Subject: Corner TV cabinet for the country range

We sell country-style living room furniture by post. Customers with small rooms keep asking for a corner TV cabinet: television on top, an open shelf for a player, and a closed cupboard below. We expect to sell 10,000 a year.

The television weighs up to 25 kg, and its feet cover up to 700 x 250 mm. The top should be 700 to 860 mm above the floor. The shelf and the cupboard must each take a box 430 wide, 270 deep and 160 high that weighs 8 kg. No surface may sag more than 3 mm. Warm air must get out, and a mains plug 40 mm across must pass out of the shelf and the cupboard.

The front may stand at most 760 mm out from the corner of the room. The cabinet should rest against both walls without sharp corners that dent the plaster, over skirting boards 25 mm thick. The open cupboard may reach at most 400 mm in front of the cabinet. It must stay shut by itself, open with a pull of 25 N or less, and not jam between a dry winter and a damp summer.

It ships flat. Our carrier's carton has a face of 900 x 500 mm, and the cabinet may weigh 18 kg at most. The customer has a screwdriver and a hammer, and should need no glue.

Children climb. A 20 kg child hanging on the open cupboard front must not bring the cabinet down, and it has to pass EN 14749.

The front, sides and top must be real wood, with a painted grey body and a natural top. We can pay 70 euros ex works, packed.

---

**Fitting a corner**

The cabinet stands across the corner, so each wall runs at 45 degrees to its front. A plain box reaches half its width plus its depth from the corner. A 700 x 400 box reaches 350 + 400 = 750 mm, inside the limit, but it meets the plaster with two sharp corners. A five-sided cabinet that fills the corner lies flat on both walls, but to take feet 700 x 250 mm its top must be at least 350 + 250 = 600 mm deep, and the carton takes 500.

I choose a box with both rear corners cut at 45 degrees. The top is 800 x 425 mm with 135 mm cut off each way, so it lies along each wall for about 190 mm. Its front edge is 400 + 425 - 135 = 690 mm from the corner. The full width runs back 290 mm before the cuts start, which takes feet 250 mm deep.

The body is smaller than the top. Its cut corners stand about 69 mm off the walls, and the rear ends of the side plinths about 59 mm, so the skirting clears.

The height is 778 mm. Below the 16 mm top come a 46 mm rail, a shelf opening 668 x 188 mm, another 46 mm rail, and the cupboard. The cupboard floor is 97 mm up.

**Boards and money**

The price settles the wood. Oak or beech would take too much of 70 euros, and most of the surface is painted anyway, so I use pine. One moulded strip, 46 x 18 mm, makes the posts, the three front rails, the door frames and the block behind the middle rail: fourteen pieces from one section. The backs are 3 mm MDF, since only the front, sides and top must be real wood.

Top, sides, shelf and floor are 16 mm edge-glued pine. Take the top as a plain beam between the sides, with the whole television on one central foot: 245 N x 728³ / (48 x 9,000 x 145,000) = 1.5 mm. A 12 mm board would sag 3.6 mm on the same sum. The shelf under 78 N comes to 0.7 mm. Creep can about double these figures, but the rail under the top's front edge is as stiff as the board itself.

Pine moves about 1.1 % across the grain in a year. The grain runs left to right in the top, shelf and floor and upright in the sides, so all of them swell together from front to back.

**A cupboard that opens in a small room**

One door across 668 mm would reach far beyond 400 mm. Sliding doors uncover half the opening, so a 430 mm box needs an 860 mm opening; with two 46 mm posts that is 952 mm, too long for the carton. Two hinged doors, 330 x 379 mm each, reach 336 mm ahead of the frame.

A solid slab 330 mm wide would grow 3.6 mm, and two of them would close the 3 mm gap in the middle. So each door is a frame round a loose panel. The panel has 2 mm of room on each side in its groove, and 254 mm of pine moves 2.8 mm in all.

Standard concealed hinges need a 35 mm cup. The stile has 36 mm of solid wood beside its groove, so a cup leaves almost nothing. I use bought surface hinges with three holes in each leaf. Their pins stand 4.1 mm ahead of the face and 1.25 mm outside the door's edge, so the door's rear corner moves away from the post from the first degree.

Ring pulls are bought too. A magnetic catch rated at 1.5 kg holds each door, about 15 N at the ring. The catches hang from a short block behind the middle rail, and the block also stops the doors.

**Air and plugs**

The large back closes the cupboard but has a window 352 x 254 mm behind the shelf bay. The window runs on 50 mm below the shelf, so a plug passes out of the cupboard. The shelf stops 18 mm short of this back, which leaves a slot for cables.

**The climbing child**

At the free edge of a door opened square, 196 N acts about 0.32 m ahead of the plinth: 63 Nm. The empty cabinet's own weight can't hold that. At the 18 kg limit, the centre of mass would have to lie 0.36 m behind the front edge, at the very back of the body.

So two bought webbing straps tie the rear columns to the walls, 680 mm up. 63 / 0.68 gives 92 N, or about 110 N along the slanting straps, against 500 N for each one. The wall screws are reached through the window.

**Joints for a screwdriver**

Glue and cramps are ruled out at the customer's end, and screws through the top would show. Twelve cam fittings draw the joints shut and beech dowels locate them. The cam seat is 12.5 mm deep, which leaves 3.5 mm in a 16 mm board. Wood screws hold the shelf and floor to the sides and columns, and nails hold the backs.

**Making 10,000 a year**

Strips and bevelled boards are planed to one section, sawn to length and bored in a jig; the router cuts the cam seats. The top, shelf and floor are routed from glued panels. The router also cuts the plinth's arch and the door panels' bevels. Stiles and door rails are grooved; then the rails get tenons 25 mm long, and the stiles' ends are slotted to take them. Backs are sawn from sheet, and the large one is routed for its window. Paint goes on separate pieces, with the glue faces masked; the top is wax-oiled.

**Order of assembly**

The works glue the posts to the sides, glue up the doors and set the dowels and the hinge nuts. The customer then goes on as follows:

1. Screw the catch block to the middle rail, the catches to the block and the front plinth to the bottom rail, while there is room for the driver.
2. Screw in the cam bolts and lock these rails to the shelf and floor.
3. Join shelf, floor and top rail between the two ends, and drive the side screws.
4. Add the columns and side plinths.
5. Lower the top and lock its six cams from inside the shelf bay.
6. Nail on the backs, then fit the straps.
7. Stand the cabinet in its corner and mark the strap holes through the window. Draw it out to drill and plug the walls, push it back, screw the straps to the walls, and only then hang the doors.

**Check against the brief**

- Television feet 700 x 250: met, 800 mm wide for a depth of 290.
- Top height: met, 778 mm.
- Boxes: met. The shelf bay is 668 x 188 and 324 deep; the cupboard has 306 mm from door to columns.
- Sag: 1.5 mm for the top and 0.7 mm at most for shelf and floor by hand sums, against 3 mm; to be confirmed by a loading test.
- Plug and air: met, 50 mm below the shelf.
- Distance from the corner: met, 690 mm.
- Walls and skirting: met, flat contact and 59 mm at the closest point.
- Reach of the doors: met, 336 mm.
- Staying shut and opening force: 15 N nominal; to be tested.
- Seasonal jamming: the four stiles grow 2 mm together, and as the hinges hold the outer edges, most of that goes into the 3 mm gap in the middle; to be tested in a damp room.
- Carton: met. The longest piece is the 804 mm plinth and the widest the 446 mm back.
- Mass: budgeted at 16 kg; to be weighed.
- Tools, no glue: met for the cabinet itself. At a masonry wall the straps' plugs need a drill. A customer without one would leave the cabinet untied, so a star drill, driven by the hammer, must be packed with the plugs; it isn't in the parts list yet, and it adds to the price. Until it has been tried in brick and concrete, the need counts as missed at such a wall.
- Child: the straps themselves have ample margin, but the hold of their plugs isn't shown and needs a pull test at 110 N in each kind of wall. The door is less sure. The upper hinge sees 196 x 331 / 206 = 315 N, which would put about 445 N on one small screw in the post. So an M3 bolt takes that screw's place and runs through the post into a flanged nut. If the bolt bears alone, it sees 315 x 35.5 / 18 = 621 N, against a proof load of about 1,560 N. The nut's flange then presses the pine at 6.6 N/mm², which may dent it, so the flange must grow: 18 mm across brings this to 2.6 N/mm². The leaf, 2 mm thick and notched beside the bolt, has a section modulus of 17.5 mm³ there: 315 x 17.5 / 17.5 = 315 N/mm², above mild steel's yield of about 235. It must be 3 mm thick, which gives 140. The door's glue joints see about 0.9 N/mm² on tenons 25 mm long; stub tenons as deep as the panel's groove would see 2.8 N/mm². Both are to be tested with 20 kg on an open door.
- EN 14749: to be tested.
- Real wood outside: met.
- 70 euros: not costed. Pine, the shared strip, MDF backs and bought fittings serve it.

Some weak spots stay open. Until it is strapped, I estimate that 6 or 7 kg on an open door tips the empty cabinet, which is why the doors wait for the wall screws. Whether a cabinet that is safe only once strapped will do is for the client to say, and I have no answer yet. The doors have no stay: at 180 degrees the hinge screws' heads meet, and a hard push there strains the hinges, so each door needs a stay, still to be drawn. Each door has one catch, and only its bolt keeps a pull from turning. Two screw heads show on each side of the cabinet, level with the shelf. The cam bolts have 11 mm of thread in the wood and some sit 8 mm from an edge, so they need a pull test. The edge of each corner back stands 1.5 mm proud of the side.

design.py (build123d, millimetres) builds the pieces and their assembly, and ends with product, the parts list, where each made piece names the folder of its shop programs. Its other words: bodies: what moves as one, the first standing still; joins: how the copies of a body hold; joints: a tree, each at 0 in the pose drawn; holds_by: the pair that keeps a setting, or hand, or load; stops: copies that meet at the end of a range; order: each copy with the way it comes from, and how far; show: about six seconds of the product at work; carries: the load of its use; yearly: how many are made in a year; spec: the ratings, loads, sizes and flows of such a product. Part 1 of 2:

FILE: design.py
"""Flat-pack corner TV cabinet: grey pine carcass, oiled top, open shelf and two raised-panel doors.

The works glue up the doors, glue each post on its side and set the dowels and hinge nuts. The buyer joins the rest dry, with cams and screws.
"""
import math
from typing import NamedTuple

from build123d import *


# Carcass. The face of the front frame lies on y = 0.
WIDTH, DEPTH, HEIGHT = 800, 425, 778
BOARD = 16  # top, sides, shelf and floor are edge-glued from staves, and drawn as one board each
STRIP_W, STRIP_T, EASE = 46, 18, 1.5  # the moulded strip of posts, rails and door frames
OVERHANG, TOP_CLIP = 20, 135
TOP_CORNER, TOP_ROUND = 4, 3
SHELF_Z, FLOOR_Z = 528, 97  # upper faces
COLUMN_X = 185  # inner edge of a rear column
REAR, SHELF_CLIP = 324, 120  # rear edge of the shelf, and its 45 degree corners
FLOOR_LAP_X, FLOOR_LAP_R = COLUMN_X - 7, 6  # the floor runs on between the columns to the back
LAND = 2  # flat left on the sharp edge of a bevel
BACK_T, BACK_GAP = 3, 1  # the backs stop just under the top
BACK_W, CORNER_BACK_W = 446, 216
WINDOW_W = 352
WINDOW_R, PLUG_ROOM = 10, 50  # the window runs on below the shelf, so that a mains plug passes
PLINTH_W, PLINTH_H, PLINTH_EASE = 804, 93, 2
ARCH_SPAN, ARCH_RISE = 586, 29
BLOCK_L = 160  # stops the doors and carries their catches, behind the middle rail

BODY_H = HEIGHT - BOARD
OUTER_X = WIDTH / 2 - OVERHANG
INNER_X = OUTER_X - BOARD
OPENING = 2 * (OUTER_X - STRIP_W)
DIAGONAL = INNER_X + REAR - SHELF_CLIP  # |x| + y along the clipped corners
SIDE_D = DIAGONAL - OUTER_X  # post and side together, on the outer face
BACK_Z = FLOOR_Z - BOARD
BACK_H = BODY_H - BACK_GAP - BACK_Z
ARCH_R = (ARCH_SPAN**2 / 4 + ARCH_RISE**2) / (2 * ARCH_RISE)
CORNER_X = (OUTER_X + DIAGONAL - REAR - STRIP_T) / 2  # middle of a corner back
WINDOW_Z = (SHELF_Z - BOARD - PLUG_ROOM, BODY_H - STRIP_W)  # sill and head

# Doors
GAP, HINGE_GAP = 3, 2.5
DOOR_W = (OPENING - GAP) / 2 - HINGE_GAP
DOOR_H = SHELF_Z - STRIP_W - FLOOR_Z - 2 * GAP
DOOR_Z = FLOOR_Z + GAP + DOOR_H / 2
LIGHT_W, LIGHT_H = DOOR_W - 2 * STRIP_W, DOOR_H - 2 * STRIP_W  # what shows of a panel
GROOVE_W, GROOVE_D = 6, 10
MORTISE_D, MORTISE_H = 25.5, STRIP_W - GROOVE_D + 0.5  # slots as wide as the groove, open at the stile's ends
TENON_T, TENON_L = GROOVE_W - 0.1, MORTISE_D - 0.5
PANEL_T, TONGUE_T, BEVEL, LIP = 11.5, GROOVE_W - 0.5, 20, 1.5
FIELD_W, FIELD_H = LIGHT_W - 2 * BEVEL, LIGHT_H - 2 * BEVEL
PANEL_W, PANEL_H = LIGHT_W + 2 * (GROOVE_D - 2), LIGHT_H + 2 * (GROOVE_D - 1)  # room to swell

# Surface hinges, bought complete; a leaf's holes are given along and across its pin
LEAF_T, LEAF_CORNER = 2, 1
LEAF_L, LEAF_H, NOTCH_D, NOTCH_AT = 35.5, 40, 12, 20.5
LEAF_HOLES, LEAF_HOLE_D = [(0, -17.5), (-10, -27.5), (10, -27.5)], 3.4
CURL_R, CURL_ANGLE = 2.1, 290
KNUCKLE_R = CURL_R + LEAF_T
RELIEF = KNUCKLE_R + 0.5  # the leaf stands back from the other leaf's knuckle
MIDDLE_KNUCKLE, END_PLAY = 16.6, 0.3
DOOR_KNUCKLES = [(-MIDDLE_KNUCKLE / 2, MIDDLE_KNUCKLE / 2)]
POST_KNUCKLES = [(-LEAF_H / 2, -MIDDLE_KNUCKLE / 2 - END_PLAY), (MIDDLE_KNUCKLE / 2 + END_PLAY, LEAF_H / 2)]
PIN_D = 2 * CURL_R - 0.1
HINGE_X, HINGE_PITCH = (OPENING - HINGE_GAP) / 2, 206

# Ring pulls, bought complete
PLATE_W, PLATE_NOTCH_D = 35, 10
PLATE_T, PLATE_CORNER = 1.2, 0.6
BOSS_D, BOSS_H, BOSS_ROUND = 10, 10, 1.5
STEM_D, STEM_L, STEM_HOLE_D = 7, 12, 7.5
BOLT_D, BOLT_L, BOLT_PITCH, TAP_DEPTH = 4, 16, 0.7, 11  # ISO M4
EYE_D, EYE_AT = 5.5, 5  # the cross hole
RING_R, WIRE_D, RING_ARC = 15.5, 4, 356
RING_DROP = math.sqrt((RING_R - WIRE_D / 2)**2 - (BOSS_D / 2)**2) + EYE_D / 2  # it hangs on the two mouths of the cross hole
RING_SWING = round(math.degrees(math.asin((PLATE_T + EYE_AT - WIRE_D / 2) / (RING_DROP + RING_R))), 1)  # past plumb, until it meets the door
PULL_X = (GAP + STRIP_W) / 2

# Magnetic catches, 32 x 13
MAGNETIC_CATCH_L = 32  # housing length
MAGNETIC_CATCH_W = 13  # depth of the catch, poles included
MAGNETIC_CATCH_H = 13  # housing height
MAGNETIC_CATCH_BLOCK = 15  # length of the housing's middle
MAGNETIC_CATCH_EAR = 3  # thickness of the ears
MAGNETIC_CATCH_HX = 24  # screw slots, apart
MAGNETIC_CATCH_SLOT = 3.5  # slot width
MAGNETIC_CATCH_SLOT_L = 6  # slot length, along the door's travel
MAGNETIC_CATCH_PROUD = 0.8  # how far the poles stand out of the housing
MAGNETIC_CATCH_POLE = 9  # height over both poles
MAGNETIC_CATCH_SL = 30  # strike plate length
MAGNETIC_CATCH_SW = 12  # strike plate width
MAGNETIC_CATCH_ST = 1.2  # strike plate thickness
MAGNETIC_CATCH_SX = 21  # strike plate's screw holes, apart
MAGNETIC_CATCH_SHOLE = 3.4  # strike plate's screw hole
CATCH_X = (GAP + STRIP_W - GROOVE_D) / 2  # midway between the stile's edge and its groove
CATCH_Z = SHELF_Z - BOARD - STRIP_W
SLOT_Y = (MAGNETIC_CATCH_W + MAGNETIC_CATCH_PROUD) / 2

# Washer under a pull's bolt and a strap's screw, ISO 7093 M4
LARGE_WASHER_HOLE = 4.3  # hole
LARGE_WASHER_D = 12  # outer diameter
LARGE_WASHER_T = 1  # thickness

# Anti-tip straps behind the columns; once the cabinet stands in its corner, each free end is screwed to one wall
STRAP_W, STRAP_T, STRAP_PITCH, STRAP_HOLE_D = 20, 1.5, 150, 4.5
STRAP_Z, STRAP_BACK_HOLE_D = 680, 6  # level with the window, through which the wall screws are reached

# Cam fittings 15 x 12 with bolts 34, to the sizes of their standard bores
CAM_D, CAM_H, CAM_AXIS, CAM_DEPTH = 15, 12, 8, 12.5  # CAM_AXIS: of the bolt, below the cam's face
CAM_TRACK_R, CAM_TRACK_OFF, CAM_ROOF = 5, 1.1, 3
CAM_SLOT, CAM_ARC, CAM_MOUTH, CAM_LOCKED = 4.6, 200, 7.4, 90  # CAM_LOCKED: degrees from open until it bears on the head
CAM_BOLT_L, CAM_BOLT_OUT, CAM_BOLT_HOLE = 34, 32.4, 8
CAM_BOLT_SHANK, CAM_BOLT_COLLAR, CAM_BOLT_HEAD, CAM_BOLT_NECK = 6, (7.5, 1.5), (6.8, 2.5), (4, 4)  # across, high
CAM_THREAD_D, CAM_THREAD_L, CAM_THREAD_PITCH, CAM_PILOT = 6.2, 11, 2.2, 5

# Fasteners
DOWEL_D, DOWEL_L, DOWEL_FACE, DOWEL_ROOM = 6, 30, 10, 1  # DOWEL_FACE: length in the face of a board
CARCASS_SCREW, PLINTH_SCREW, FITTING_SCREW, STRIKE_SCREW, STRAP_SCREW = (4, 40), (3.5, 30), (3, 16), (3, 12), (4, 20)
PILOT, PILOT_ROOM = {3: 2, 3.5: 2.3, 4: 2.6}, 0.5
STRIKE_SCREW_SUNK = -0.3
PAN_HEAD, FITTING_HEAD = (8, 3.1), (6, 2.1)  # across, high
HINGE_BOLT, HINGE_BOLT_PITCH = (3, 20), 0.5  # ISO M3, through the post
HINGE_NUT_FLANGE, HINGE_NUT_BARREL = (12, 1), (5, 6)  # across, high
NAIL_D, NAIL_L, NAIL_HEAD = 1.2, 15, 2.8
SIDE_DOWEL_Y, SIDE_SCREW_Y, SIDE_CAM_Y = (74, 138), (42, 170), 106
POST_DOWEL_Z = (130, 440, 690)
RAIL_DOWEL_PITCH, RAIL_FIXING_X, RAIL_CAM_X = 20, (-280, 0, 280), 170
COLUMN_FIXING_X, COLUMN_DOWEL_X = COLUMN_X + 16, COLUMN_X + 36
BLOCK_SCREW_X, BLOCK_SCREW_DROP = 55, 15
PLINTH_SCREW_Z, SIDE_PLINTH_PITCH = 64, 90
NAIL_Z, FLOOR_NAIL_X, NAIL_EDGE = (130, 280, 430, 580, 730), (-135, -45, 45, 135), 6

X, Y, Z = Vector(1, 0, 0), Vector(0, 1, 0), Vector(0, 0, 1)
HANDS = {"Left": -1, "Right": 1}
COPY = {-1: 1, 1: 2}  # the left one of a pair is the first copy
DECKS = {"Shelf-1": ("Middle rail-1", SHELF_Z), "Floor-1": ("Bottom rail-1", FLOOR_Z)}
RAILS = {"Top rail-1": BODY_H, "Middle rail-1": SHELF_Z, "Bottom rail-1": FLOOR_Z}

PLACE = {
    "Top-1": Pos(0, -OVERHANG, BODY_H),
    "Front plinth-1": Pos(0, -STRIP_T / 2, 0),
    "Large back-1": Plane((0, REAR + STRIP_T, BACK_Z), -X, Y).location,
    "Catch block-1": Pos(0, 1.5 * STRIP_T, CATCH_Z + STRIP_W / 2),
    **{deck: Pos(0, STRIP_T, z - BOARD) for deck, (_, z) in DECKS.items()},
    **{rail: Pos(0, STRIP_T / 2, z - STRIP_W / 2) for rail, z in RAILS.items()},
}
for hand, s in HANDS.items():
    PLACE[f"{hand} side-1"] = Pos(s * INNER_X, STRIP_T, 0)
    PLACE[f"{hand} post-1"] = Pos(s * (OUTER_X - STRIP_W / 2), STRIP_T / 2, 0)
    PLACE[f"{hand} column-1"] = Pos(s * COLUMN_X, REAR, 0)
    PLACE[f"Side plinth-{COPY[s]}"] = Pos(s * (OUTER_X + STRIP_T / 2), SIDE_D / 2, 0) * Rot(0, 0, s * 90)
    PLACE[f"Corner back-{COPY[s]}"] = Plane((s * CORNER_X, DIAGONAL - CORNER_X, BACK_Z), (-1, s, 0), (s, 1, 0)).location
    door = Pos(s * (GAP + DOOR_W) / 2, STRIP_T / 2, DOOR_Z) * Rot(0, 90 - s * 90, 0)  # one door, turned over for the left
    PLACE[f"Door panel-{COPY[s]}"] = door * Pos(0, TONGUE_T - GROOVE_W / 2, 0) * Rot(90, 0, 0)  # unglued; its play lies behind it
    PLACE[f"Hinge stile-{COPY[s]}"] = door * Pos((DOOR_W - STRIP_W) / 2, 0, 0) * Rot(0, -90, 0)
    PLACE[f"Pull stile-{COPY[s]}"] = door * Pos(-(DOOR_W - STRIP_W) / 2, 0, 0) * Rot(0, 90, 0)
    for k, end in enumerate((-1, 1)):
        PLACE[f"Door rail-{2 * COPY[s] - 1 + k}"] = door * Pos(0, 0, end * (DOOR_H - STRIP_W) / 2) * Rot(0, 180 * k, 0)

HINGES = [(s, DOOR_Z + end * HINGE_PITCH / 2) for s in (-1, 1) for end in (-1, 1)]
POST_LEAVES = [Plane((s * HINGE_X, 0, z), s * Z, -Y).location for s, z in HINGES]
DOOR_LEAVES = [Plane((s * HINGE_X, 0, z), -s * Z, -Y).location for s, z in HINGES]
PULLS = [Plane((s * PULL_X, 0, DOOR_Z), X, -Y).location for s in (-1, 1)]
CATCHES = [Pos(s * CATCH_X, STRIP_T + MAGNETIC_CATCH_ST, CATCH_Z) * Rot(0, 180, 0) for s in (-1, 1)]
STRAPS = [Plane((s * COLUMN_FIXING_X, REAR + STRIP_T + BACK_T, STRAP_Z), -Z, Y).location for s in (-1, 1)]


class Dowel(NamedTuple):
    """Glued into one copy at the works, from which it stands proud into the other; at lies on their joint."""
    into: str
    other: str
    at: Vector
    way: Vector
    proud: float = DOWEL_FACE


class Screw(NamedTuple):
    """A screw or nail, driven along way from its head's seat through grip of one copy and on into the other."""
    through: str
    into: str
    at: Vector
    way: Vector
    grip: float
    size: tuple
    sunk: float = 0


class Cam(NamedTuple):
    """Sunk in the face of one copy, it draws in a bolt that stands along way from the other; at lies on their joint."""
    into: str
    other: str
    at: Vector
    way: Vector
    face: Vector

    @property
    def centre(self):
        return self.at + self.way * CAM_BOLT_L + self.face * CAM_AXIS


class Bore(NamedTuple):
    """A hole that starts at a face and runs along way."""
    at: Vector
    way: Vector
    d: float
    depth: float
    countersink: float = 0
    through: bool = False


def nail_at(back, into, x, z):
    face = Plane(PLACE[back] * Pos(x, z - BACK_Z, BACK_T))
    return Screw(back, into, face.origin, -face.z_dir, BACK_T, (NAIL_D, NAIL_L))


# The joints of the carcass: dowels locate them, cams and screws draw them shut
DOWELS, CAMS, CARCASS_SCREWS, PLINTH_SCREWS = [], [], [], []
for hand, s in HANDS.items():
    side, post, column = f"{hand} side-1", f"{hand} post-1", f"{hand} column-1"
    side_x, column_x, rail_y = s * (INNER_X + BOARD / 2), s * COLUMN_FIXING_X, STRIP_T - CAM_AXIS
    DOWELS += [Dowel(side, post, Vector(side_x, STRIP_T, z), -Y) for z in POST_DOWEL_Z]
    DOWELS += [Dowel(side, "Top-1", Vector(side_x, y, BODY_H), Z) for y in SIDE_DOWEL_Y]
    DOWELS += [Dowel(column, "Top-1", Vector(s * COLUMN_DOWEL_X, REAR + STRIP_T / 2, BODY_H), Z)]
    CAMS += [Cam(side, "Top-1", Vector(side_x, SIDE_CAM_Y, BODY_H), -Z, -s * X),
             Cam(column, "Top-1", Vector(column_x, REAR + CAM_AXIS, BODY_H), -Z, -Y),
             Cam("Top rail-1", "Top-1", Vector(s * RAIL_CAM_X, rail_y, BODY_H), -Z, Y)]
    for rail, z in RAILS.items():
        upper, lower = (z - (STRIP_W + k * RAIL_DOWEL_PITCH) / 2 for k in (-1, 1))
        DOWELS += [Dowel(rail, post, Vector(s * OPENING / 2, STRIP_T / 2, upper), s * X, DOWEL_L / 2)]
        if rail == "Top rail-1":
            CAMS += [Cam(rail, post, Vector(s * OPENING / 2, rail_y, lower), -s * X, Y)]
        else:  # its shoulder is drawn shut by the front screw of its deck
            DOWELS += [Dowel(rail, post, Vector(s * OPENING / 2, STRIP_T / 2, lower), s * X, DOWEL_L / 2)]
    for deck, (rail, z) in DECKS.items():
        middle = z - BOARD / 2
        CAMS += [Cam(deck, rail, Vector(s * RAIL_CAM_X, STRIP_T, middle), Y, -Z)]
        DOWELS += [Dowel(deck, side, Vector(s * INNER_X, y, middle), s * X) for y in SIDE_DOWEL_Y]
        CARCASS_SCREWS += [Screw(side, deck, Vector(s * OUTER_X, y, middle), -s * X, BOARD, CARCASS_SCREW) for y in SIDE_SCREW_Y]
        CARCASS_SCREWS += [Screw(column, deck, Vector(column_x, REAR + STRIP_T, middle), -Y, STRIP_T, CARCASS_SCREW)]
    for k in (-1, 1):
        at = Vector(s * INNER_X, (SIDE_D + k * SIDE_PLINTH_PITCH) / 2, PLINTH_H / 2)
        PLINTH_SCREWS += [Screw(side, f"Side plinth-{COPY[s]}", at, s * X, BOARD, PLINTH_SCREW)]
    at = Vector(s * BLOCK_SCREW_X, 2 * STRIP_T, SHELF_Z - BOARD - BLOCK_SCREW_DROP)
    PLINTH_SCREWS += [Screw("Catch block-1", "Middle rail-1", at, -Y, STRIP_T, PLINTH_SCREW)]
for x in RAIL_FIXING_X:
    DOWELS += [Dowel(deck, rail, Vector(x, STRIP_T, z - BOARD / 2), -Y) for deck, (rail, z) in DECKS.items()]
    PLINTH_SCREWS += [Screw("Bottom rail-1", "Front plinth-1", Vector(x, STRIP_T, PLINTH_SCREW_Z), -Y, STRIP_T, PLINTH_SCREW)]

# The screws of the hinges, catches and straps
FITTING_SCREWS, STRIKE_SCREWS, HINGE_BOLTS = [], [], []
for n, (s, z) in enumerate(HINGES):
    post = "Left post-1" if s < 0 else "Right post-1"
    for leaf, place, wood in (("Post leaf", POST_LEAVES[n], post), ("Door leaf", DOOR_LEAVES[n], f"Hinge stile-{COPY[s]}")):
        held = [Screw(f"{leaf}-{n + 1}", wood, (place * Pos(x, y, LEAF_T)).position, Y, LEAF_T, FITTING_SCREW) for x, y in LEAF_HOLES]
        if leaf == "Post leaf" and z > DOOR_Z:  # an upper hinge pulls hardest on its middle hole, which takes a bolt
            HINGE_BOLTS += [held.pop(0)._replace(into=f"Hinge nut-{COPY[s]}", size=HINGE_BOLT)]
        FITTING_SCREWS += held
for n, place in enumerate(CATCHES, 1):
    for k in (-1, 1):
        slot = place * Pos(k * MAGNETIC_CATCH_HX / 2, SLOT_Y, MAGNETIC_CATCH_EAR)
        hole = place * Pos(k * MAGNETIC_CATCH_SX / 2, 0, MAGNETIC_CATCH_H / 2)
        FITTING_SCREWS += [Screw(f"Catch housing-{n}", "Catch block-1", slot.position, Z, MAGNETIC_CATCH_EAR, FITTING_SCREW)]
        STRIKE_SCREWS += [Screw(f"Catch strike-{n}", f"Pull stile-{n}", hole.position, -Y, MAGNETIC_CATCH_ST, STRIKE_SCREW, STRIKE_SCREW_SUNK)]
STRAP_SCREWS = [Screw(f"Wall strap-{COPY[s]}", f"{hand} column-1", place.position + Y * (STRAP_T + LARGE_WASHER_T), -Y, BACK_T + STRAP_T + LARGE_WASHER_T, STRAP_SCREW)
                for (hand, s), place in zip(HANDS.items(), STRAPS)]
HINGE_NUTS = [Plane(b.at + b.way * (b.grip + STRIP_T), z_dir=b.way).location for b in HINGE_BOLTS]  # on the backs of the posts
SCREWS = {"Hinge bolt": HINGE_BOLTS, "Carcass screw": CARCASS_SCREWS, "Plinth screw": PLINTH_SCREWS, "Fitting screw": FITTING_SCREWS, "Strike screw": STRIKE_SCREWS, "Strap screw": STRAP_SCREWS}

# The nails of the backs, driven straight through them without pilots
NAILS = []
for hand, s in HANDS.items():
    back, edge = f"Corner back-{COPY[s]}", s * (CORNER_BACK_W / 2 - NAIL_EDGE)
    NAILS += [nail_at(back, f"{hand} {wood}-1", x, z) for wood, x in (("side", -edge), ("column", edge)) for z in NAIL_Z]
    NAILS += [nail_at(back, deck, 0, z - BOARD / 2) for deck, (_, z) in DECKS.items()]
    NAILS += [nail_at("Large back-1", f"{hand} column-1", -s * (BACK_W / 2 - NAIL_EDGE), z) for z in NAIL_Z]
NAILS += [nail_at("Large back-1", "Floor-1", x, FLOOR_Z - BOARD / 2) for x in FLOOR_NAIL_X]


def bores(copy):
    """The dowel holes, cam bores, clearance holes and pilots of a wooden copy, in its own coordinates."""
    found = []
    for dowel in DOWELS:
        if copy == dowel.into:
            found.append(Bore(dowel.at, -dowel.way, DOWEL_D, DOWEL_L - dowel.proud + DOWEL_ROOM))
        if copy == dowel.other:
            found.append(Bore(dowel.at, dowel.way, DOWEL_D, dowel.proud + DOWEL_ROOM))
    for cam in CAMS:
        if copy == cam.into:
            found += [Bore(cam.at, cam.way, CAM_BOLT_HOLE, CAM_BOLT_L - CAM_BOLT_HOLE / 2), Bore(cam.centre, -cam.face, CAM_D, CAM_DEPTH)]
        if copy == cam.other:
            found.append(Bore(cam.at, -cam.way, CAM_PILOT, CAM_THREAD_L + PILOT_ROOM))
    for screw in sum(SCREWS.values(), []):
        d, length = screw.size
        if copy == screw.through:
            found.append(Bore(screw.at, screw.way, d + 0.5, screw.grip, 2 * d, through=True))
        if copy == screw.into:
            found.append(Bore(screw.at + screw.way * screw.grip, screw.way, PILOT[d], length - screw.grip + PILOT_ROOM))
    for hand, nut in zip(HANDS, HINGE_NUTS):
        if copy == f"{hand} post-1":
            barrel_d, barrel_l = HINGE_NUT_BARREL
            found += [Bore(nut.position, -Y, barrel_d, barrel_l + PILOT_ROOM), Bore(nut.position, -Y, HINGE_BOLT[0] + 0.5, STRIP_T, through=True)]
    if copy == "Large back-1":
        found += [Bore(strap.position, -Y, STRAP_BACK_HOLE_D, BACK_T, through=True) for strap in STRAPS]
    own = Plane(PLACE[copy])
    return [b._replace(at=own.to_local_coords(b.at), way=own.to_local_coords(own.origin + b.way)) for b in found]


def pull_stile_bores():
    """The pull's stepped hole, and strike pilots at both ends so that the door fits either hand."""
    pilots = bores("Pull stile-1")
    face = Vector(0, -STRIP_T / 2, 0)
    return [Bore(face, Y, STEM_HOLE_D, STEM_L), Bore(face, Y, BOLT_D + 0.5, STRIP_T, through=True),
            *pilots, *[b._replace(at=Vector(-b.at.X, b.at.Y, b.at.Z)) for b in pilots]]


def drill(holes):
    for hole in holes:
        with Locations(Plane(hole.at, z_dir=-hole.way)):
            if hole.countersink:
                CounterSinkHole(hole.d / 2, hole.countersink / 2, hole.depth, counter_sink_angle=90)
            else:
                Hole(hole.d / 2, hole.depth)


def clipped(half_width, depth, clip):
    """A plan with its front edge on y = 0 and both rear corners cut at 45 degrees, anticlockwise."""
    right = [(half_width, 0), (half_width, depth - clip), (half_width - clip, depth)]
    return right + [(-x, y) for x, y in reversed(right)]


TOP_PLAN = clipped(WIDTH / 2, DEPTH, TOP_CLIP)
SHELF_PLAN = clipped(INNER_X, REAR - STRIP_T, SHELF_CLIP)

FLOOR_LAP = [(FLOOR_LAP_X, REAR - STRIP_T), (FLOOR_LAP_X, REAR), (-FLOOR_LAP_X, REAR), (-FLOOR_LAP_X, REAR - STRIP_T)]
FLOOR_PLAN = SHELF_PLAN[:3] + FLOOR_LAP + SHELF_PLAN[3:]


def side_section(s):
    # The rear edge is bevelled to take the corner back
    depth = SIDE_D - STRIP_T
    return [(s * x, y) for x, y in [(0, 0), (BOARD, 0), (BOARD, depth), (LAND, depth + BOARD - LAND), (0, depth + BOARD - LAND)]][::s]


def column_section(s):
    # The outer edge is bevelled to take the corner back
    width = DIAGONAL - REAR - COLUMN_X
    return [(s * x, y) for x, y in [(0, 0), (width - LAND, 0), (width - LAND, LAND), (width - STRIP_T, STRIP_T), (0, STRIP_T)]][::s]


def make_top():
    with BuildPart() as top:
        with BuildSketch() as plan:
            Polygon(*TOP_PLAN, align=None)
            fillet(plan.vertices(), TOP_CORNER)
        extrude(amount=BOARD)
        fillet(top.edges().group_by(Axis.Z)[-1], TOP_ROUND)
        fillet(top.edges().group_by(Axis.Z)[0], EASE)
        drill(bores("Top-1"))
    return top.part


def make_shelf():
    """Stops short of the large back, which leaves a slot for cables from the cupboard."""
    with BuildPart() as shelf:
        with BuildSketch():
            Polygon(*SHELF_PLAN, align=None)
        extrude(amount=BOARD)
        drill(bores("Shelf-1"))
    return shelf.part


def make_floor():
    with BuildPart() as floor:
        with BuildSketch() as plan:
            Polygon(*FLOOR_PLAN, align=None)
            fillet(plan.vertices().group_by(Axis.Y)[-2].sort_by(Axis.X)[1:3], FLOOR_LAP_R)
        extrude(amount=BOARD)
        drill(bores("Floor-1"))
    return floor.part

def make_side(hand):
    with BuildPart() as side:
        with BuildSketch():
            Polygon(*side_section(HANDS[hand]), align=None)
        extrude(amount=BODY_H)
        drill(bores(f"{hand} side-1"))
    return side.part


def make_column(hand):
    with BuildPart() as column:
        with BuildSketch():
            Polygon(*column_section(HANDS[hand]), align=None)
        extrude(amount=BODY_H)
        drill(bores(f"{hand} column-1"))
    return column.part


def make_post(hand):
    with BuildPart() as post:
        with BuildSketch():
            RectangleRounded(STRIP_W, STRIP_T, EASE)
        extrude(amount=BODY_H)
        drill(bores(f"{hand} post-1"))
    return post.part


def make_strip(length, holes):
    with BuildPart() as strip:
        with BuildSketch(Plane.YZ):
            RectangleRounded(STRIP_T, STRIP_W, EASE)
        extrude(amount=length / 2, both=True)
        drill(holes)
    return strip.part


def make_rail(level):
    return make_strip(OPENING, bores(f"{level} rail-1"))


def make_catch_block():
    return make_strip(BLOCK_L, bores("Catch block-1"))


def make_plinth(length, holes):
    with BuildPart() as plinth:
        with BuildSketch(Plane.YZ):
            RectangleRounded(STRIP_T, PLINTH_H, PLINTH_EASE, align=(Align.CENTER, Align.MIN))
        extrude(amount=length / 2, both=True)
        drill(holes)
    return plinth.part


def make_side_plinth():
    return make_plinth(SIDE_D, bores("Side plinth-1"))


def make_front_plinth():
    with BuildPart() as plinth:
        add(make_plinth(PLINTH_W, bores("Front plinth-1")))
        with BuildSketch(Plane.XZ):
            with Locations((0, ARCH_RISE - ARCH_R)):
                Circle(ARCH_R)
        extrude(amount=STRIP_T, both=True, mode=Mode.SUBTRACT)
    return plinth.part


def make_corner_back():
    with BuildPart() as back:
        Box(CORNER_BACK_W, BACK_H, BACK_T, align=(Align.CENTER, Align.MIN, Align.MIN))
    return back.part


def make_large_back():
    """Braces the carcass; its window lets cables and air out of the shelf bay and the cupboard."""
    with BuildPart() as back:
        with BuildSketch():
            Rectangle(BACK_W, BACK_H, align=(Align.CENTER, Align.MIN))
            with Locations((0, sum(WINDOW_Z) / 2 - BACK_Z)):
                RectangleRounded(WINDOW_W, WINDOW_Z[1] - WINDOW_Z[0], WINDOW_R, mode=Mode.SUBTRACT)
        extrude(amount=BACK_T)
        drill(bores("Large back-1"))
    return back.part


def make_grooved_strip(length, holes):
    with BuildPart() as strip:
        add(make_strip(length, holes))
        with Locations((0, 0, STRIP_W / 2)):
            Box(length, GROOVE_W, 2 * GROOVE_D, mode=Mode.SUBTRACT)
    return strip.part


def make_stile(holes):
    with BuildPart() as stile:
        add(make_grooved_strip(DOOR_H, holes))
        with Locations((-DOOR_H / 2, 0, STRIP_W / 2), (DOOR_H / 2, 0, STRIP_W / 2)):  # the slots for the rails' tenons
            Box(2 * MORTISE_H, GROOVE_W, 2 * MORTISE_D, mode=Mode.SUBTRACT)
    return stile.part


def make_hinge_stile():
    return make_stile(bores("Hinge stile-1"))


def make_pull_stile():
    with BuildPart() as stile:
        add(make_stile(pull_stile_bores()))
        with Locations(Plane((0, STEM_L - STRIP_T / 2, 0), z_dir=Y)):  # the drill's point
            Cone(STEM_HOLE_D / 2, 0, 0.3 * STEM_HOLE_D, align=(Align.CENTER, Align.CENTER, Align.MIN), mode=Mode.SUBTRACT)
    return stile.part


def make_door_rail():
    """A strike's inner screw runs on into the tenon; with a pilot at both ends, the rail fits either hand."""
    inner = max(STRIKE_SCREWS, key=lambda screw: screw.at.X)
    d, length = inner.size
    at = Plane(PLACE["Door rail-4"]).to_local_coords(inner.at + inner.way * inner.grip)
    pilots = [Bore(Vector(x, at.Y, at.Z), -Y, PILOT[d], length - inner.grip + PILOT_ROOM) for x in (-at.X, at.X)]
    with BuildPart() as rail:
        add(make_grooved_strip(LIGHT_W + 2 * TENON_L, pilots))
        with GridLocations(LIGHT_W + TENON_L, TENON_T + STRIP_T, 2, 2):  # the cheeks of the tenons
            Box(TENON_L, STRIP_T, STRIP_W, mode=Mode.SUBTRACT)
    return rail.part


def make_door_panel():
    with BuildPart() as panel:
        Box(PANEL_W, PANEL_H, TONGUE_T, align=(Align.CENTER, Align.CENTER, Align.MIN))
        with BuildSketch(Plane.XY.offset(TONGUE_T)):
            Rectangle(LIGHT_W, LIGHT_H)
        with BuildSketch(Plane.XY.offset(PANEL_T - LIP)):
            Rectangle(FIELD_W + 2 * LIP, FIELD_H + 2 * LIP)
        with BuildSketch(Plane.XY.offset(PANEL_T)):
            Rectangle(FIELD_W, FIELD_H)
        loft(ruled=True)
    return panel.part


def make_leaf(knuckles):
    """A notched hinge leaf, lying on z = 0, with its knuckles curled round an axis along x."""
    with BuildPart() as leaf:
        with BuildSketch() as flat:
            with Locations((0, -RELIEF)):
                Rectangle(LEAF_H, LEAF_L - RELIEF, align=(Align.CENTER, Align.MAX))
            for start, end in knuckles:
                with Locations((start, 0)):
                    Rectangle(end - start, RELIEF, align=(Align.MIN, Align.MAX))
            fillet(flat.vertices().group_by(Axis.Y)[0], LEAF_CORNER)
            with Locations((-LEAF_H / 2, -NOTCH_AT), (LEAF_H / 2, -NOTCH_AT), (0, -LEAF_L)):
                Circle(NOTCH_D / 2, mode=Mode.SUBTRACT)
            with Locations(*LEAF_HOLES):
                Circle(LEAF_HOLE_D / 2, mode=Mode.SUBTRACT)
        extrude(amount=LEAF_T)
        revolve(leaf.faces().group_by(Axis.Y)[-1], Axis((0, 0, KNUCKLE_R), X), CURL_ANGLE)
    return leaf.part


def make_post_leaf():
    return make_leaf(POST_KNUCKLES)


def make_door_leaf():
    return make_leaf(DOOR_KNUCKLES)


def make_hinge_pin():
    """Flush with the knuckles; it comes fast in those of the post leaf."""
    with BuildPart() as pin:
        Cylinder(PIN_D / 2, LEAF_H)
    return pin.part


def make_hinge_nut():
    """Its flange lies on the back of the post, with the barrel sunk in the wood; prongs left off."""
    (flange_d, flange_t), (barrel_d, barrel_l) = HINGE_NUT_FLANGE, HINGE_NUT_BARREL
    bore = HINGE_BOLT[0] / 2
    return make_turned([(bore, flange_t), (bore, -barrel_l), (barrel_d / 2, -barrel_l), (barrel_d / 2, 0), (flange_d / 2, 0), (flange_d / 2, flange_t)])


def make_pull_plate():
    with BuildPart() as plate:
        with BuildSketch():
            RectangleRounded(PLATE_W, PLATE_W, PLATE_CORNER)
            with PolarLocations(PLATE_W / 2, 4):
                Circle(PLATE_NOTCH_D / 2, mode=Mode.SUBTRACT)
            Circle(STEM_HOLE_D / 2, mode=Mode.SUBTRACT)
        extrude(amount=PLATE_T)
    return plate.part


def make_pull_post():
    with BuildPart() as post:
        Cylinder(BOSS_D / 2, BOSS_H, align=(Align.CENTER, Align.CENTER, Align.MIN))
        fillet(post.edges().sort_by(Axis.Z)[-1], BOSS_ROUND)
        Cylinder(STEM_D / 2, STEM_L, align=(Align.CENTER, Align.CENTER, Align.MAX))
        with Locations(Plane((0, 0, EYE_AT), z_dir=X)):
            Hole(EYE_D / 2)
        with Locations(Plane((0, 0, -STEM_L), z_dir=-Z)):
            Hole(BOLT_D / 2, TAP_DEPTH)
    return post.part


def make_pull_ring():
    """Its two ends meet at +y, inside the post."""
    with BuildPart() as ring:
        with BuildSketch(Plane.XZ.rotated((0, 0, 270 - RING_ARC / 2))):
            with Locations((RING_R, 0)):
                Circle(WIRE_D / 2)
        revolve(axis=Axis.Z, revolution_arc=RING_ARC)
    return ring.part


def make_magnetic_catch_housing():
    middle = (MAGNETIC_CATCH_W + MAGNETIC_CATCH_PROUD) / 2
    with BuildPart() as housing:
        with Locations((0, middle, 0)):
            Box(MAGNETIC_CATCH_L, MAGNETIC_CATCH_W - MAGNETIC_CATCH_PROUD, MAGNETIC_CATCH_EAR, align=(Align.CENTER, Align.CENTER, Align.MIN))
            fillet(edges().filter_by(Axis.Z), 3)
            Box(MAGNETIC_CATCH_BLOCK, MAGNETIC_CATCH_W - MAGNETIC_CATCH_PROUD, MAGNETIC_CATCH_H, align=(Align.CENTER, Align.CENTER, Align.MIN))
        fillet(edges().filter_by(Axis.Y).group_by(Axis.Z)[-1], 1)
        with BuildSketch():
            with Locations((-MAGNETIC_CATCH_HX / 2, middle), (MAGNETIC_CATCH_HX / 2, middle)):
                SlotOverall(MAGNETIC_CATCH_SLOT_L, MAGNETIC_CATCH_SLOT, rotation=90)
        extrude(amount=MAGNETIC_CATCH_EAR, mode=Mode.SUBTRACT)
        with Locations((0, 0, MAGNETIC_CATCH_H / 2)):  # the magnet's pocket, with play so that the poles can settle on the strike
            Box(MAGNETIC_CATCH_BLOCK - 3.6, MAGNETIC_CATCH_W - 1.4, MAGNETIC_CATCH_POLE + 0.4, align=(Align.CENTER, Align.MIN, Align.CENTER), mode=Mode.SUBTRACT)
    return housing.part


def make_magnetic_catch_magnet():
    with BuildPart() as magnet:
        with Locations((0, 0, MAGNETIC_CATCH_H / 2)):
            Box(MAGNETIC_CATCH_BLOCK - 4, MAGNETIC_CATCH_W - 2.2, MAGNETIC_CATCH_POLE, align=(Align.CENTER, Align.MIN, Align.CENTER))
            Box(MAGNETIC_CATCH_BLOCK - 4, 2, MAGNETIC_CATCH_POLE - 3, align=(Align.CENTER, Align.MIN, Align.CENTER), mode=Mode.SUBTRACT)  # the magnet lies back between its poles
    return magnet.part


def make_magnetic_catch_strike():
    with BuildPart() as strike:
        with Locations((0, -MAGNETIC_CATCH_ST / 2, MAGNETIC_CATCH_H / 2)):
            Box(MAGNETIC_CATCH_SL, MAGNETIC_CATCH_ST, MAGNETIC_CATCH_SW)
        fillet(edges().filter_by(Axis.Y), 2)
        with Locations(*[Location((x, 0, MAGNETIC_CATCH_H / 2), (-90, 0, 0)) for x in (-MAGNETIC_CATCH_SX / 2, MAGNETIC_CATCH_SX / 2)]):
            CounterSinkHole(MAGNETIC_CATCH_SHOLE / 2, MAGNETIC_CATCH_SHOLE / 2 + 1, depth=MAGNETIC_CATCH_ST, counter_sink_angle=90)
    return strike.part


def make_large_washer_washer():
    with BuildPart() as washer:
        Cylinder(LARGE_WASHER_D / 2, LARGE_WASHER_T, align=(Align.CENTER, Align.CENTER, Align.MIN))
        fillet(washer.edges().filter_by(GeomType.CIRCLE).sort_by(Axis.Z)[-1], 0.2 * LARGE_WASHER_T)  # the punch rolls one edge over
        Hole(LARGE_WASHER_HOLE / 2)
    return washer.part


def make_wall_strap():
    """Hangs along x from its screw; the hole in its free end takes the wall screw."""
    with BuildPart() as strap:
        with BuildSketch():
            with Locations((STRAP_PITCH / 2, 0)):
                SlotCenterToCenter(STRAP_PITCH + STRAP_W / 2, STRAP_W)
                with GridLocations(STRAP_PITCH, 0, 2, 1):
                    Circle(STRAP_HOLE_D / 2, mode=Mode.SUBTRACT)
        extrude(amount=STRAP_T)
    return strap.part


def make_cam():
    """Its mouth faces +x; turned clockwise, the wall round its off-centre track thickens behind the bolt's head."""
    down = (Align.CENTER, Align.CENTER, Align.MAX)
    with BuildPart() as cam:
        Cylinder(CAM_D / 2, CAM_H, align=down)
        with Locations((CAM_TRACK_OFF, 0, -CAM_ROOF)):
            Cylinder(CAM_TRACK_R, CAM_H, align=down, mode=Mode.SUBTRACT)
        with Locations((CAM_D / 2, 0, CAM_MOUTH / 2 - CAM_AXIS)):
            Box(CAM_D, CAM_MOUTH, CAM_H, align=down, mode=Mode.SUBTRACT)
        with BuildSketch(Plane.XZ), Locations((CAM_D / 2, -CAM_AXIS)):  # slot for the bolt's neck
            Rectangle(CAM_D - 2, CAM_SLOT)
        revolve(axis=Axis.Z, revolution_arc=CAM_ARC, mode=Mode.SUBTRACT)
        with PolarLocations(0, 2, angular_range=180):  # cross recess
            Box(CAM_D / 2, 1.3, CAM_ROOF - 1, align=down, mode=Mode.SUBTRACT)
    return cam.part


def make_cam_bolt():
    (collar, collar_h), (head, head_h), (neck, neck_l) = CAM_BOLT_COLLAR, CAM_BOLT_HEAD, CAM_BOLT_NECK
    under = CAM_BOLT_OUT - head_h
    steps = [(CAM_THREAD_D, -CAM_THREAD_L, 0), (collar, 0, collar_h), (CAM_BOLT_SHANK, collar_h, under - neck_l - 1), (neck, under - neck_l, under), (head, under + 0.5, CAM_BOLT_OUT)]
    return make_turned([(0, CAM_BOLT_OUT), (0, -CAM_THREAD_L), *[(d / 2, z) for d, *ends in steps for z in ends]])


def make_dowel():
    with BuildPart() as dowel:
        Cylinder(DOWEL_D / 2, DOWEL_L)  # flutes left off
        chamfer(dowel.edges().filter_by(GeomType.CIRCLE), 1)
    return dowel.part


def make_turned(profile):
    with BuildPart() as turned:
        with BuildSketch(Plane.XZ):
            Polygon(*profile, align=None)
        revolve(axis=Axis.Z)
    return turned.part


def make_wood_screw(d, length):
    return make_turned([(0, 0), (0, -length), (d / 2, 1.2 * d - length), (d / 2, -d / 2), (d, 0)])


def make_pan_screw(d, length, head_d, head_h, point):
    with BuildPart() as screw:
        add(make_turned([(0, head_h), (0, -length), (d / 5, -length), (d / 2, point - length), (d / 2, 0), (head_d / 2, 0), (head_d / 2, head_h)]))
        fillet(screw.edges().sort_by(Axis.Z)[-1], 0.75 * head_h)
        with Locations((0, 0, head_h)), PolarLocations(0, 2, angular_range=180):  # cross recess
            Box(0.5 * head_d, 0.12 * head_d, head_h, mode=Mode.SUBTRACT)
    return screw.part


def make_nail():
    tip = 0.5 - NAIL_L
    return make_turned([(0, 0.5), (0, tip), (NAIL_D / 2, tip + 2), (NAIL_D / 2, 0), (NAIL_HEAD / 2, 0), (NAIL_HEAD / 2, 0.5)])


def seat(screw):
    return Plane(screw.at + screw.way * screw.sunk, z_dir=-screw.way).location


if __name__ == "__main__":
    side_plinth, corner_back = make_side_plinth(), make_corner_back()
    hinge_stile, pull_stile, door_rail, panel = make_hinge_stile(), make_pull_stile(), make_door_rail(), make_door_panel()
    post_leaf, door_leaf, pin = make_post_leaf(), make_door_leaf(), make_hinge_pin()
    plate, pull_post, ring, washer = make_pull_plate(), make_pull_post(), make_pull_ring(), make_large_washer_washer()
    housing, magnet, strike = make_magnetic_catch_housing(), make_magnetic_catch_magnet(), make_magnetic_catch_strike()
    strap, cam, cam_bolt = make_wall_strap(), make_cam(), make_cam_bolt()
    dowel, nail, bolt = make_dowel(), make_nail(), make_pan_screw(BOLT_D, BOLT_L, *PAN_HEAD, point=0.5)
    carcass_screw, strap_screw = make_wood_screw(*CARCASS_SCREW), make_pan_screw(*STRAP_SCREW, *PAN_HEAD, point=3)
    plinth_screw, strike_screw = make_wood_screw(*PLINTH_SCREW), make_wood_screw(*STRIKE_SCREW)
    fitting_screw = make_pan_screw(*FITTING_SCREW, *FITTING_HEAD, point=3)
    hinge_bolt, hinge_nut = make_pan_screw(*HINGE_BOLT, *FITTING_HEAD, point=0.5), make_hinge_nut()
    assembly = Compound(children=[
        PLACE["Top-1"] * make_top(),  # Top-1
        PLACE["Left side-1"] * make_side("Left"),  # Left side-1
        PLACE["Right side-1"] * make_side("Right"),  # Right side-1
        PLACE["Left post-1"] * make_post("Left"),  # Left post-1
        PLACE["Right post-1"] * make_post("Right"),  # Right post-1
        PLACE["Left column-1"] * make_column("Left"),  # Left column-1
        PLACE["Right column-1"] * make_column("Right"),  # Right column-1
        PLACE["Shelf-1"] * make_shelf(),  # Shelf-1
        PLACE["Floor-1"] * make_floor(),  # Floor-1
        PLACE["Top rail-1"] * make_rail("Top"),  # Top rail-1
        PLACE["Middle rail-1"] * make_rail("Middle"),  # Middle rail-1
        PLACE["Bottom rail-1"] * make_rail("Bottom"),  # Bottom rail-1
        PLACE["Catch block-1"] * make_catch_block(),  # Catch block-1
        PLACE["Front plinth-1"] * make_front_plinth(),  # Front plinth-1
        *[PLACE[f"Side plinth-{n}"] * side_plinth for n in (1, 2)],  # Side plinth
        *[PLACE[f"Corner back-{n}"] * corner_back for n in (1, 2)],  # Corner back
        PLACE["Large back-1"] * make_large_back(),  # Large back-1
        *[PLACE[f"Hinge stile-{n}"] * hinge_stile for n in (1, 2)],  # Hinge stile
        *[PLACE[f"Pull stile-{n}"] * pull_stile for n in (1, 2)],  # Pull stile
        *[PLACE[f"Door rail-{n}"] * door_rail for n in (1, 2, 3, 4)],  # Door rail
        *[PLACE[f"Door panel-{n}"] * panel for n in (1, 2)],  # Door panel
        *[place * post_leaf for place in POST_LEAVES],  # Post leaf
        *[place * door_leaf for place in DOOR_LEAVES],  # Door leaf
        *[Pos(s * HINGE_X, -KNUCKLE_R, z) * pin for s, z in HINGES],  # Hinge pin
        *[place * plate for place in PULLS],  # Pull plate
        *[place * Pos(0, 0, PLATE_T) * pull_post for place in PULLS],  # Pull post
        *[place * Pos(0, -RING_DROP, PLATE_T + EYE_AT) * ring for place in PULLS],  # Pull ring
        *[place * Pos(0, 0, -STRIP_T) * Rot(180, 0, 0) * washer for place in PULLS],  # Pull washer
        *[place * Pos(0, 0, -STRIP_T - LARGE_WASHER_T) * Rot(180, 0, 0) * bolt for place in PULLS],  # Pull bolt

        *[place * housing for place in CATCHES],  # Catch housing
        *[place * magnet for place in CATCHES],  # Catch magnet
        *[place * strike for place in CATCHES],  # Catch strike
        *[Plane(d.at + d.way * (d.proud - DOWEL_L / 2), z_dir=d.way).location * dowel for d in DOWELS],  # Dowel
        *[Plane(c.centre, -c.way, c.face).location * Rot(0, 0, -CAM_LOCKED) * cam for c in CAMS],  # Cam
        *[Plane(c.at, z_dir=c.way).location * cam_bolt for c in CAMS],  # Cam bolt
        *[seat(screw) * carcass_screw for screw in CARCASS_SCREWS],  # Carcass screw
        *[seat(screw) * plinth_screw for screw in PLINTH_SCREWS],  # Plinth screw
        *[seat(screw) * fitting_screw for screw in FITTING_SCREWS],  # Fitting screw
        *[seat(screw) * strike_screw for screw in STRIKE_SCREWS],  # Strike screw
        *[seat(spot) * nail for spot in NAILS],  # Nail
        *[place * strap for place in STRAPS],  # Wall strap
        *[place * Pos(0, 0, STRAP_T) * washer for place in STRAPS],  # Strap washer
        *[seat(screw) * strap_screw for screw in STRAP_SCREWS],  # Strap screw
        *[seat(screw) * hinge_bolt for screw in HINGE_BOLTS],  # Hinge bolt
        *[place * hinge_nut for place in HINGE_NUTS],  # Hinge nut
    ])


def put(names, way):
    return {"put": [names] if isinstance(names, str) else names, "from": tuple(way), "travel": 70}


def screws(*through):
    """The screws that pass through these copies."""
    return [(f"{name}-{n}", screw) for name, group in SCREWS.items() for n, screw in enumerate(group, 1) if screw.through in through]


def drive(through, *into):
    chosen = [(name, screw) for name, screw in screws(through) if screw.into in into or not into]
    return put([name for name, _ in chosen], -chosen[0][1].way)

def tap_in(into, other):
    chosen = [(f"Dowel-{n}", dowel) for n, dowel in enumerate(DOWELS, 1) if (dowel.into, dowel.other) == (into, other)]
    return put([name for name, _ in chosen], chosen[0][1].way)


def bolts_in(other):
    chosen = [(f"Cam bolt-{n}", cam) for n, cam in enumerate(CAMS, 1) if cam.other == other]
    return put([name for name, _ in chosen], chosen[0][1].way)


def lock(*others):
    """Each cam drops over its bolt's head and is turned tight."""
    return [{**put(f"Cam-{n}", cam.face), "turn": {"at": tuple(cam.centre), "axis": tuple(cam.face), "angle": CAM_LOCKED}}
            for n, cam in enumerate(CAMS, 1) if cam.other in others]


def nail_on(back):
    way = Plane(PLACE[back]).z_dir
    return [put(back, way), put([f"Nail-{n}" for n, nail in enumerate(NAILS, 1) if nail.through == back], way)]


def door_body(n):
    leaves = [f"Door leaf-{2 * n - 1}", f"Door leaf-{2 * n}"]
    single = ("Hinge stile", "Pull stile", "Door panel", "Pull plate", "Pull post", "Pull washer", "Pull bolt", "Catch strike")
    return [*[f"{name}-{n}" for name in single], f"Door rail-{2 * n - 1}", f"Door rail-{2 * n}", *leaves,
            *[name for name, _ in screws(*leaves, f"Catch strike-{n}")]]


def door_steps(s):
    n = COPY[s]
    hinges = (2 * n - 1, 2 * n)
    return [
        {"group": f"door {n}", "steps": [
            {"put": [f"Hinge stile-{n}"]}, put([f"Door rail-{k}" for k in hinges], -s * X),
            {**put(f"Door panel-{n}", -s * X), "travel": DOOR_W}, put(f"Pull stile-{n}", -s * X),
            put(f"Pull plate-{n}", -Y), put([f"Pull post-{n}", f"Pull ring-{n}"], -Y), put(f"Pull washer-{n}", Y), put(f"Pull bolt-{n}", Y),
            put(f"Catch strike-{n}", Y), drive(f"Catch strike-{n}"),
            *[step for k in hinges for step in (put([f"Post leaf-{k}", f"Door leaf-{k}", f"Hinge pin-{k}"], -Y), drive(f"Door leaf-{k}"))]]},
        put(f"@door {n}", -Y), *[drive(f"Post leaf-{k}") for k in hinges]]


def deck_steps(deck, *fittings):
    """What is screwed to the rail goes on first, while no deck is in the driver's way."""
    rail = DECKS[deck][0]
    return [{"put": [rail]}, *fittings, bolts_in(rail), put(f"@{deck} with dowels", Y), *lock(rail), *[tap_in(rail, f"{hand} post-1") for hand in HANDS]]


ORDER = [
    *[{"group": f"{hand} end", "steps": [{"put": [f"{hand} side-1"]}, tap_in(f"{hand} side-1", f"{hand} post-1"), put(f"{hand} post-1", -Y),
                                         put(f"Hinge nut-{COPY[HANDS[hand]]}", Y), bolts_in(f"{hand} post-1")]} for hand in HANDS],
    *[{"group": f"{deck} with dowels", "steps": [{"put": [deck]}, *[tap_in(deck, other) for other in (rail, "Left side-1", "Right side-1")]]}
      for deck, (rail, _) in DECKS.items()],
    {"group": "shelf", "steps": deck_steps("Shelf-1", put("Catch block-1", Y), drive("Catch block-1"), *[
        step for n in (1, 2) for step in (put([f"Catch housing-{n}", f"Catch magnet-{n}"], -Z), drive(f"Catch housing-{n}"))])},
    {"group": "floor", "steps": deck_steps("Floor-1", put("Front plinth-1", -Y), drive("Bottom rail-1"))},
    {"group": "top rail", "steps": [{"put": ["Top rail-1"]}, *[tap_in("Top rail-1", f"{hand} post-1") for hand in HANDS]]},
    {"group": "top", "steps": [{"put": ["Top-1"]}, bolts_in("Top-1")]},
    {"put": ["@Left end"]}, put("@floor", X), put("@shelf", X), put("@top rail", X), put("@Right end", X), *lock("Left post-1", "Right post-1"),
    *[step for hand, s in HANDS.items() for step in (
        drive(f"{hand} side-1", *DECKS), put(f"{hand} column-1", Y), drive(f"{hand} column-1"),
        put(f"Side plinth-{COPY[s]}", s * X), drive(f"{hand} side-1", f"Side plinth-{COPY[s]}"),
        tap_in(f"{hand} side-1", "Top-1"), tap_in(f"{hand} column-1", "Top-1"))],
    put("@top", Z), *lock("Top-1"),
    *nail_on("Corner back-1"), *nail_on("Corner back-2"), *nail_on("Large back-1"),
    *[put([f"{name}-1", f"{name}-2"], Y) for name in ("Wall strap", "Strap washer", "Strap screw")],
    *door_steps(-1), *door_steps(1),
]

GREY, PEWTER = "#b4b3bb paint", "#686a73 steel"  # the fittings are plated in dark antique nickel
CATCH = "light magnetic catch 32 x 13, strike plate 30 x 12, 1.5 kg"
HINGE = f"rustic surface hinge {2 * LEAF_L:g} x {LEAF_H} x {LEAF_T}, 3 holes a leaf, antique nickel"
PULL = f"rustic ring pull {2 * RING_R + WIRE_D:g} on a backplate {PLATE_W} x {PLATE_W}, M{BOLT_D}, antique nickel"
PAINTED_PINE = ["Left side", "Right side", "Left post", "Right post", "Left column", "Right column", "Shelf", "Floor", "Top rail", "Middle rail", "Bottom rail",
                "Catch block", "Front plinth", "Side plinth", "Hinge stile", "Pull stile", "Door rail", "Door panel"]


def made(names, material, finish):
    return {name: {"folder": name.lower().replace(" ", "_"), "material": material, "finish": finish} for name in names}


def steel(name, finish, grams, **more):
    return {"bought": name, "material": "mild steel", "finish": finish, "grams": grams, **more}


def wood_thread(d, length, pitch):
    return [{"male": True, "d": d, "pitch": -pitch, "from": [0, 0, 0], "to": [0, 0, -length]}]


product = {
    "name": "Corner TV cabinet",
    "yearly": 10000,
    "pieces": {
        **made(["Top"], "pine", "oak"),  # pine under a coat of oak-tinted wax oil
        **made(PAINTED_PINE, "pine", GREY),
        **made(["Corner back", "Large back"], "MDF", GREY),
        "Post leaf": steel(HINGE, PEWTER, 24), "Door leaf": steel(HINGE, PEWTER, 22), "Hinge pin": steel(HINGE, PEWTER, 4),
        "Pull plate": steel(PULL, PEWTER, 10), "Pull ring": steel(PULL, PEWTER, 9),
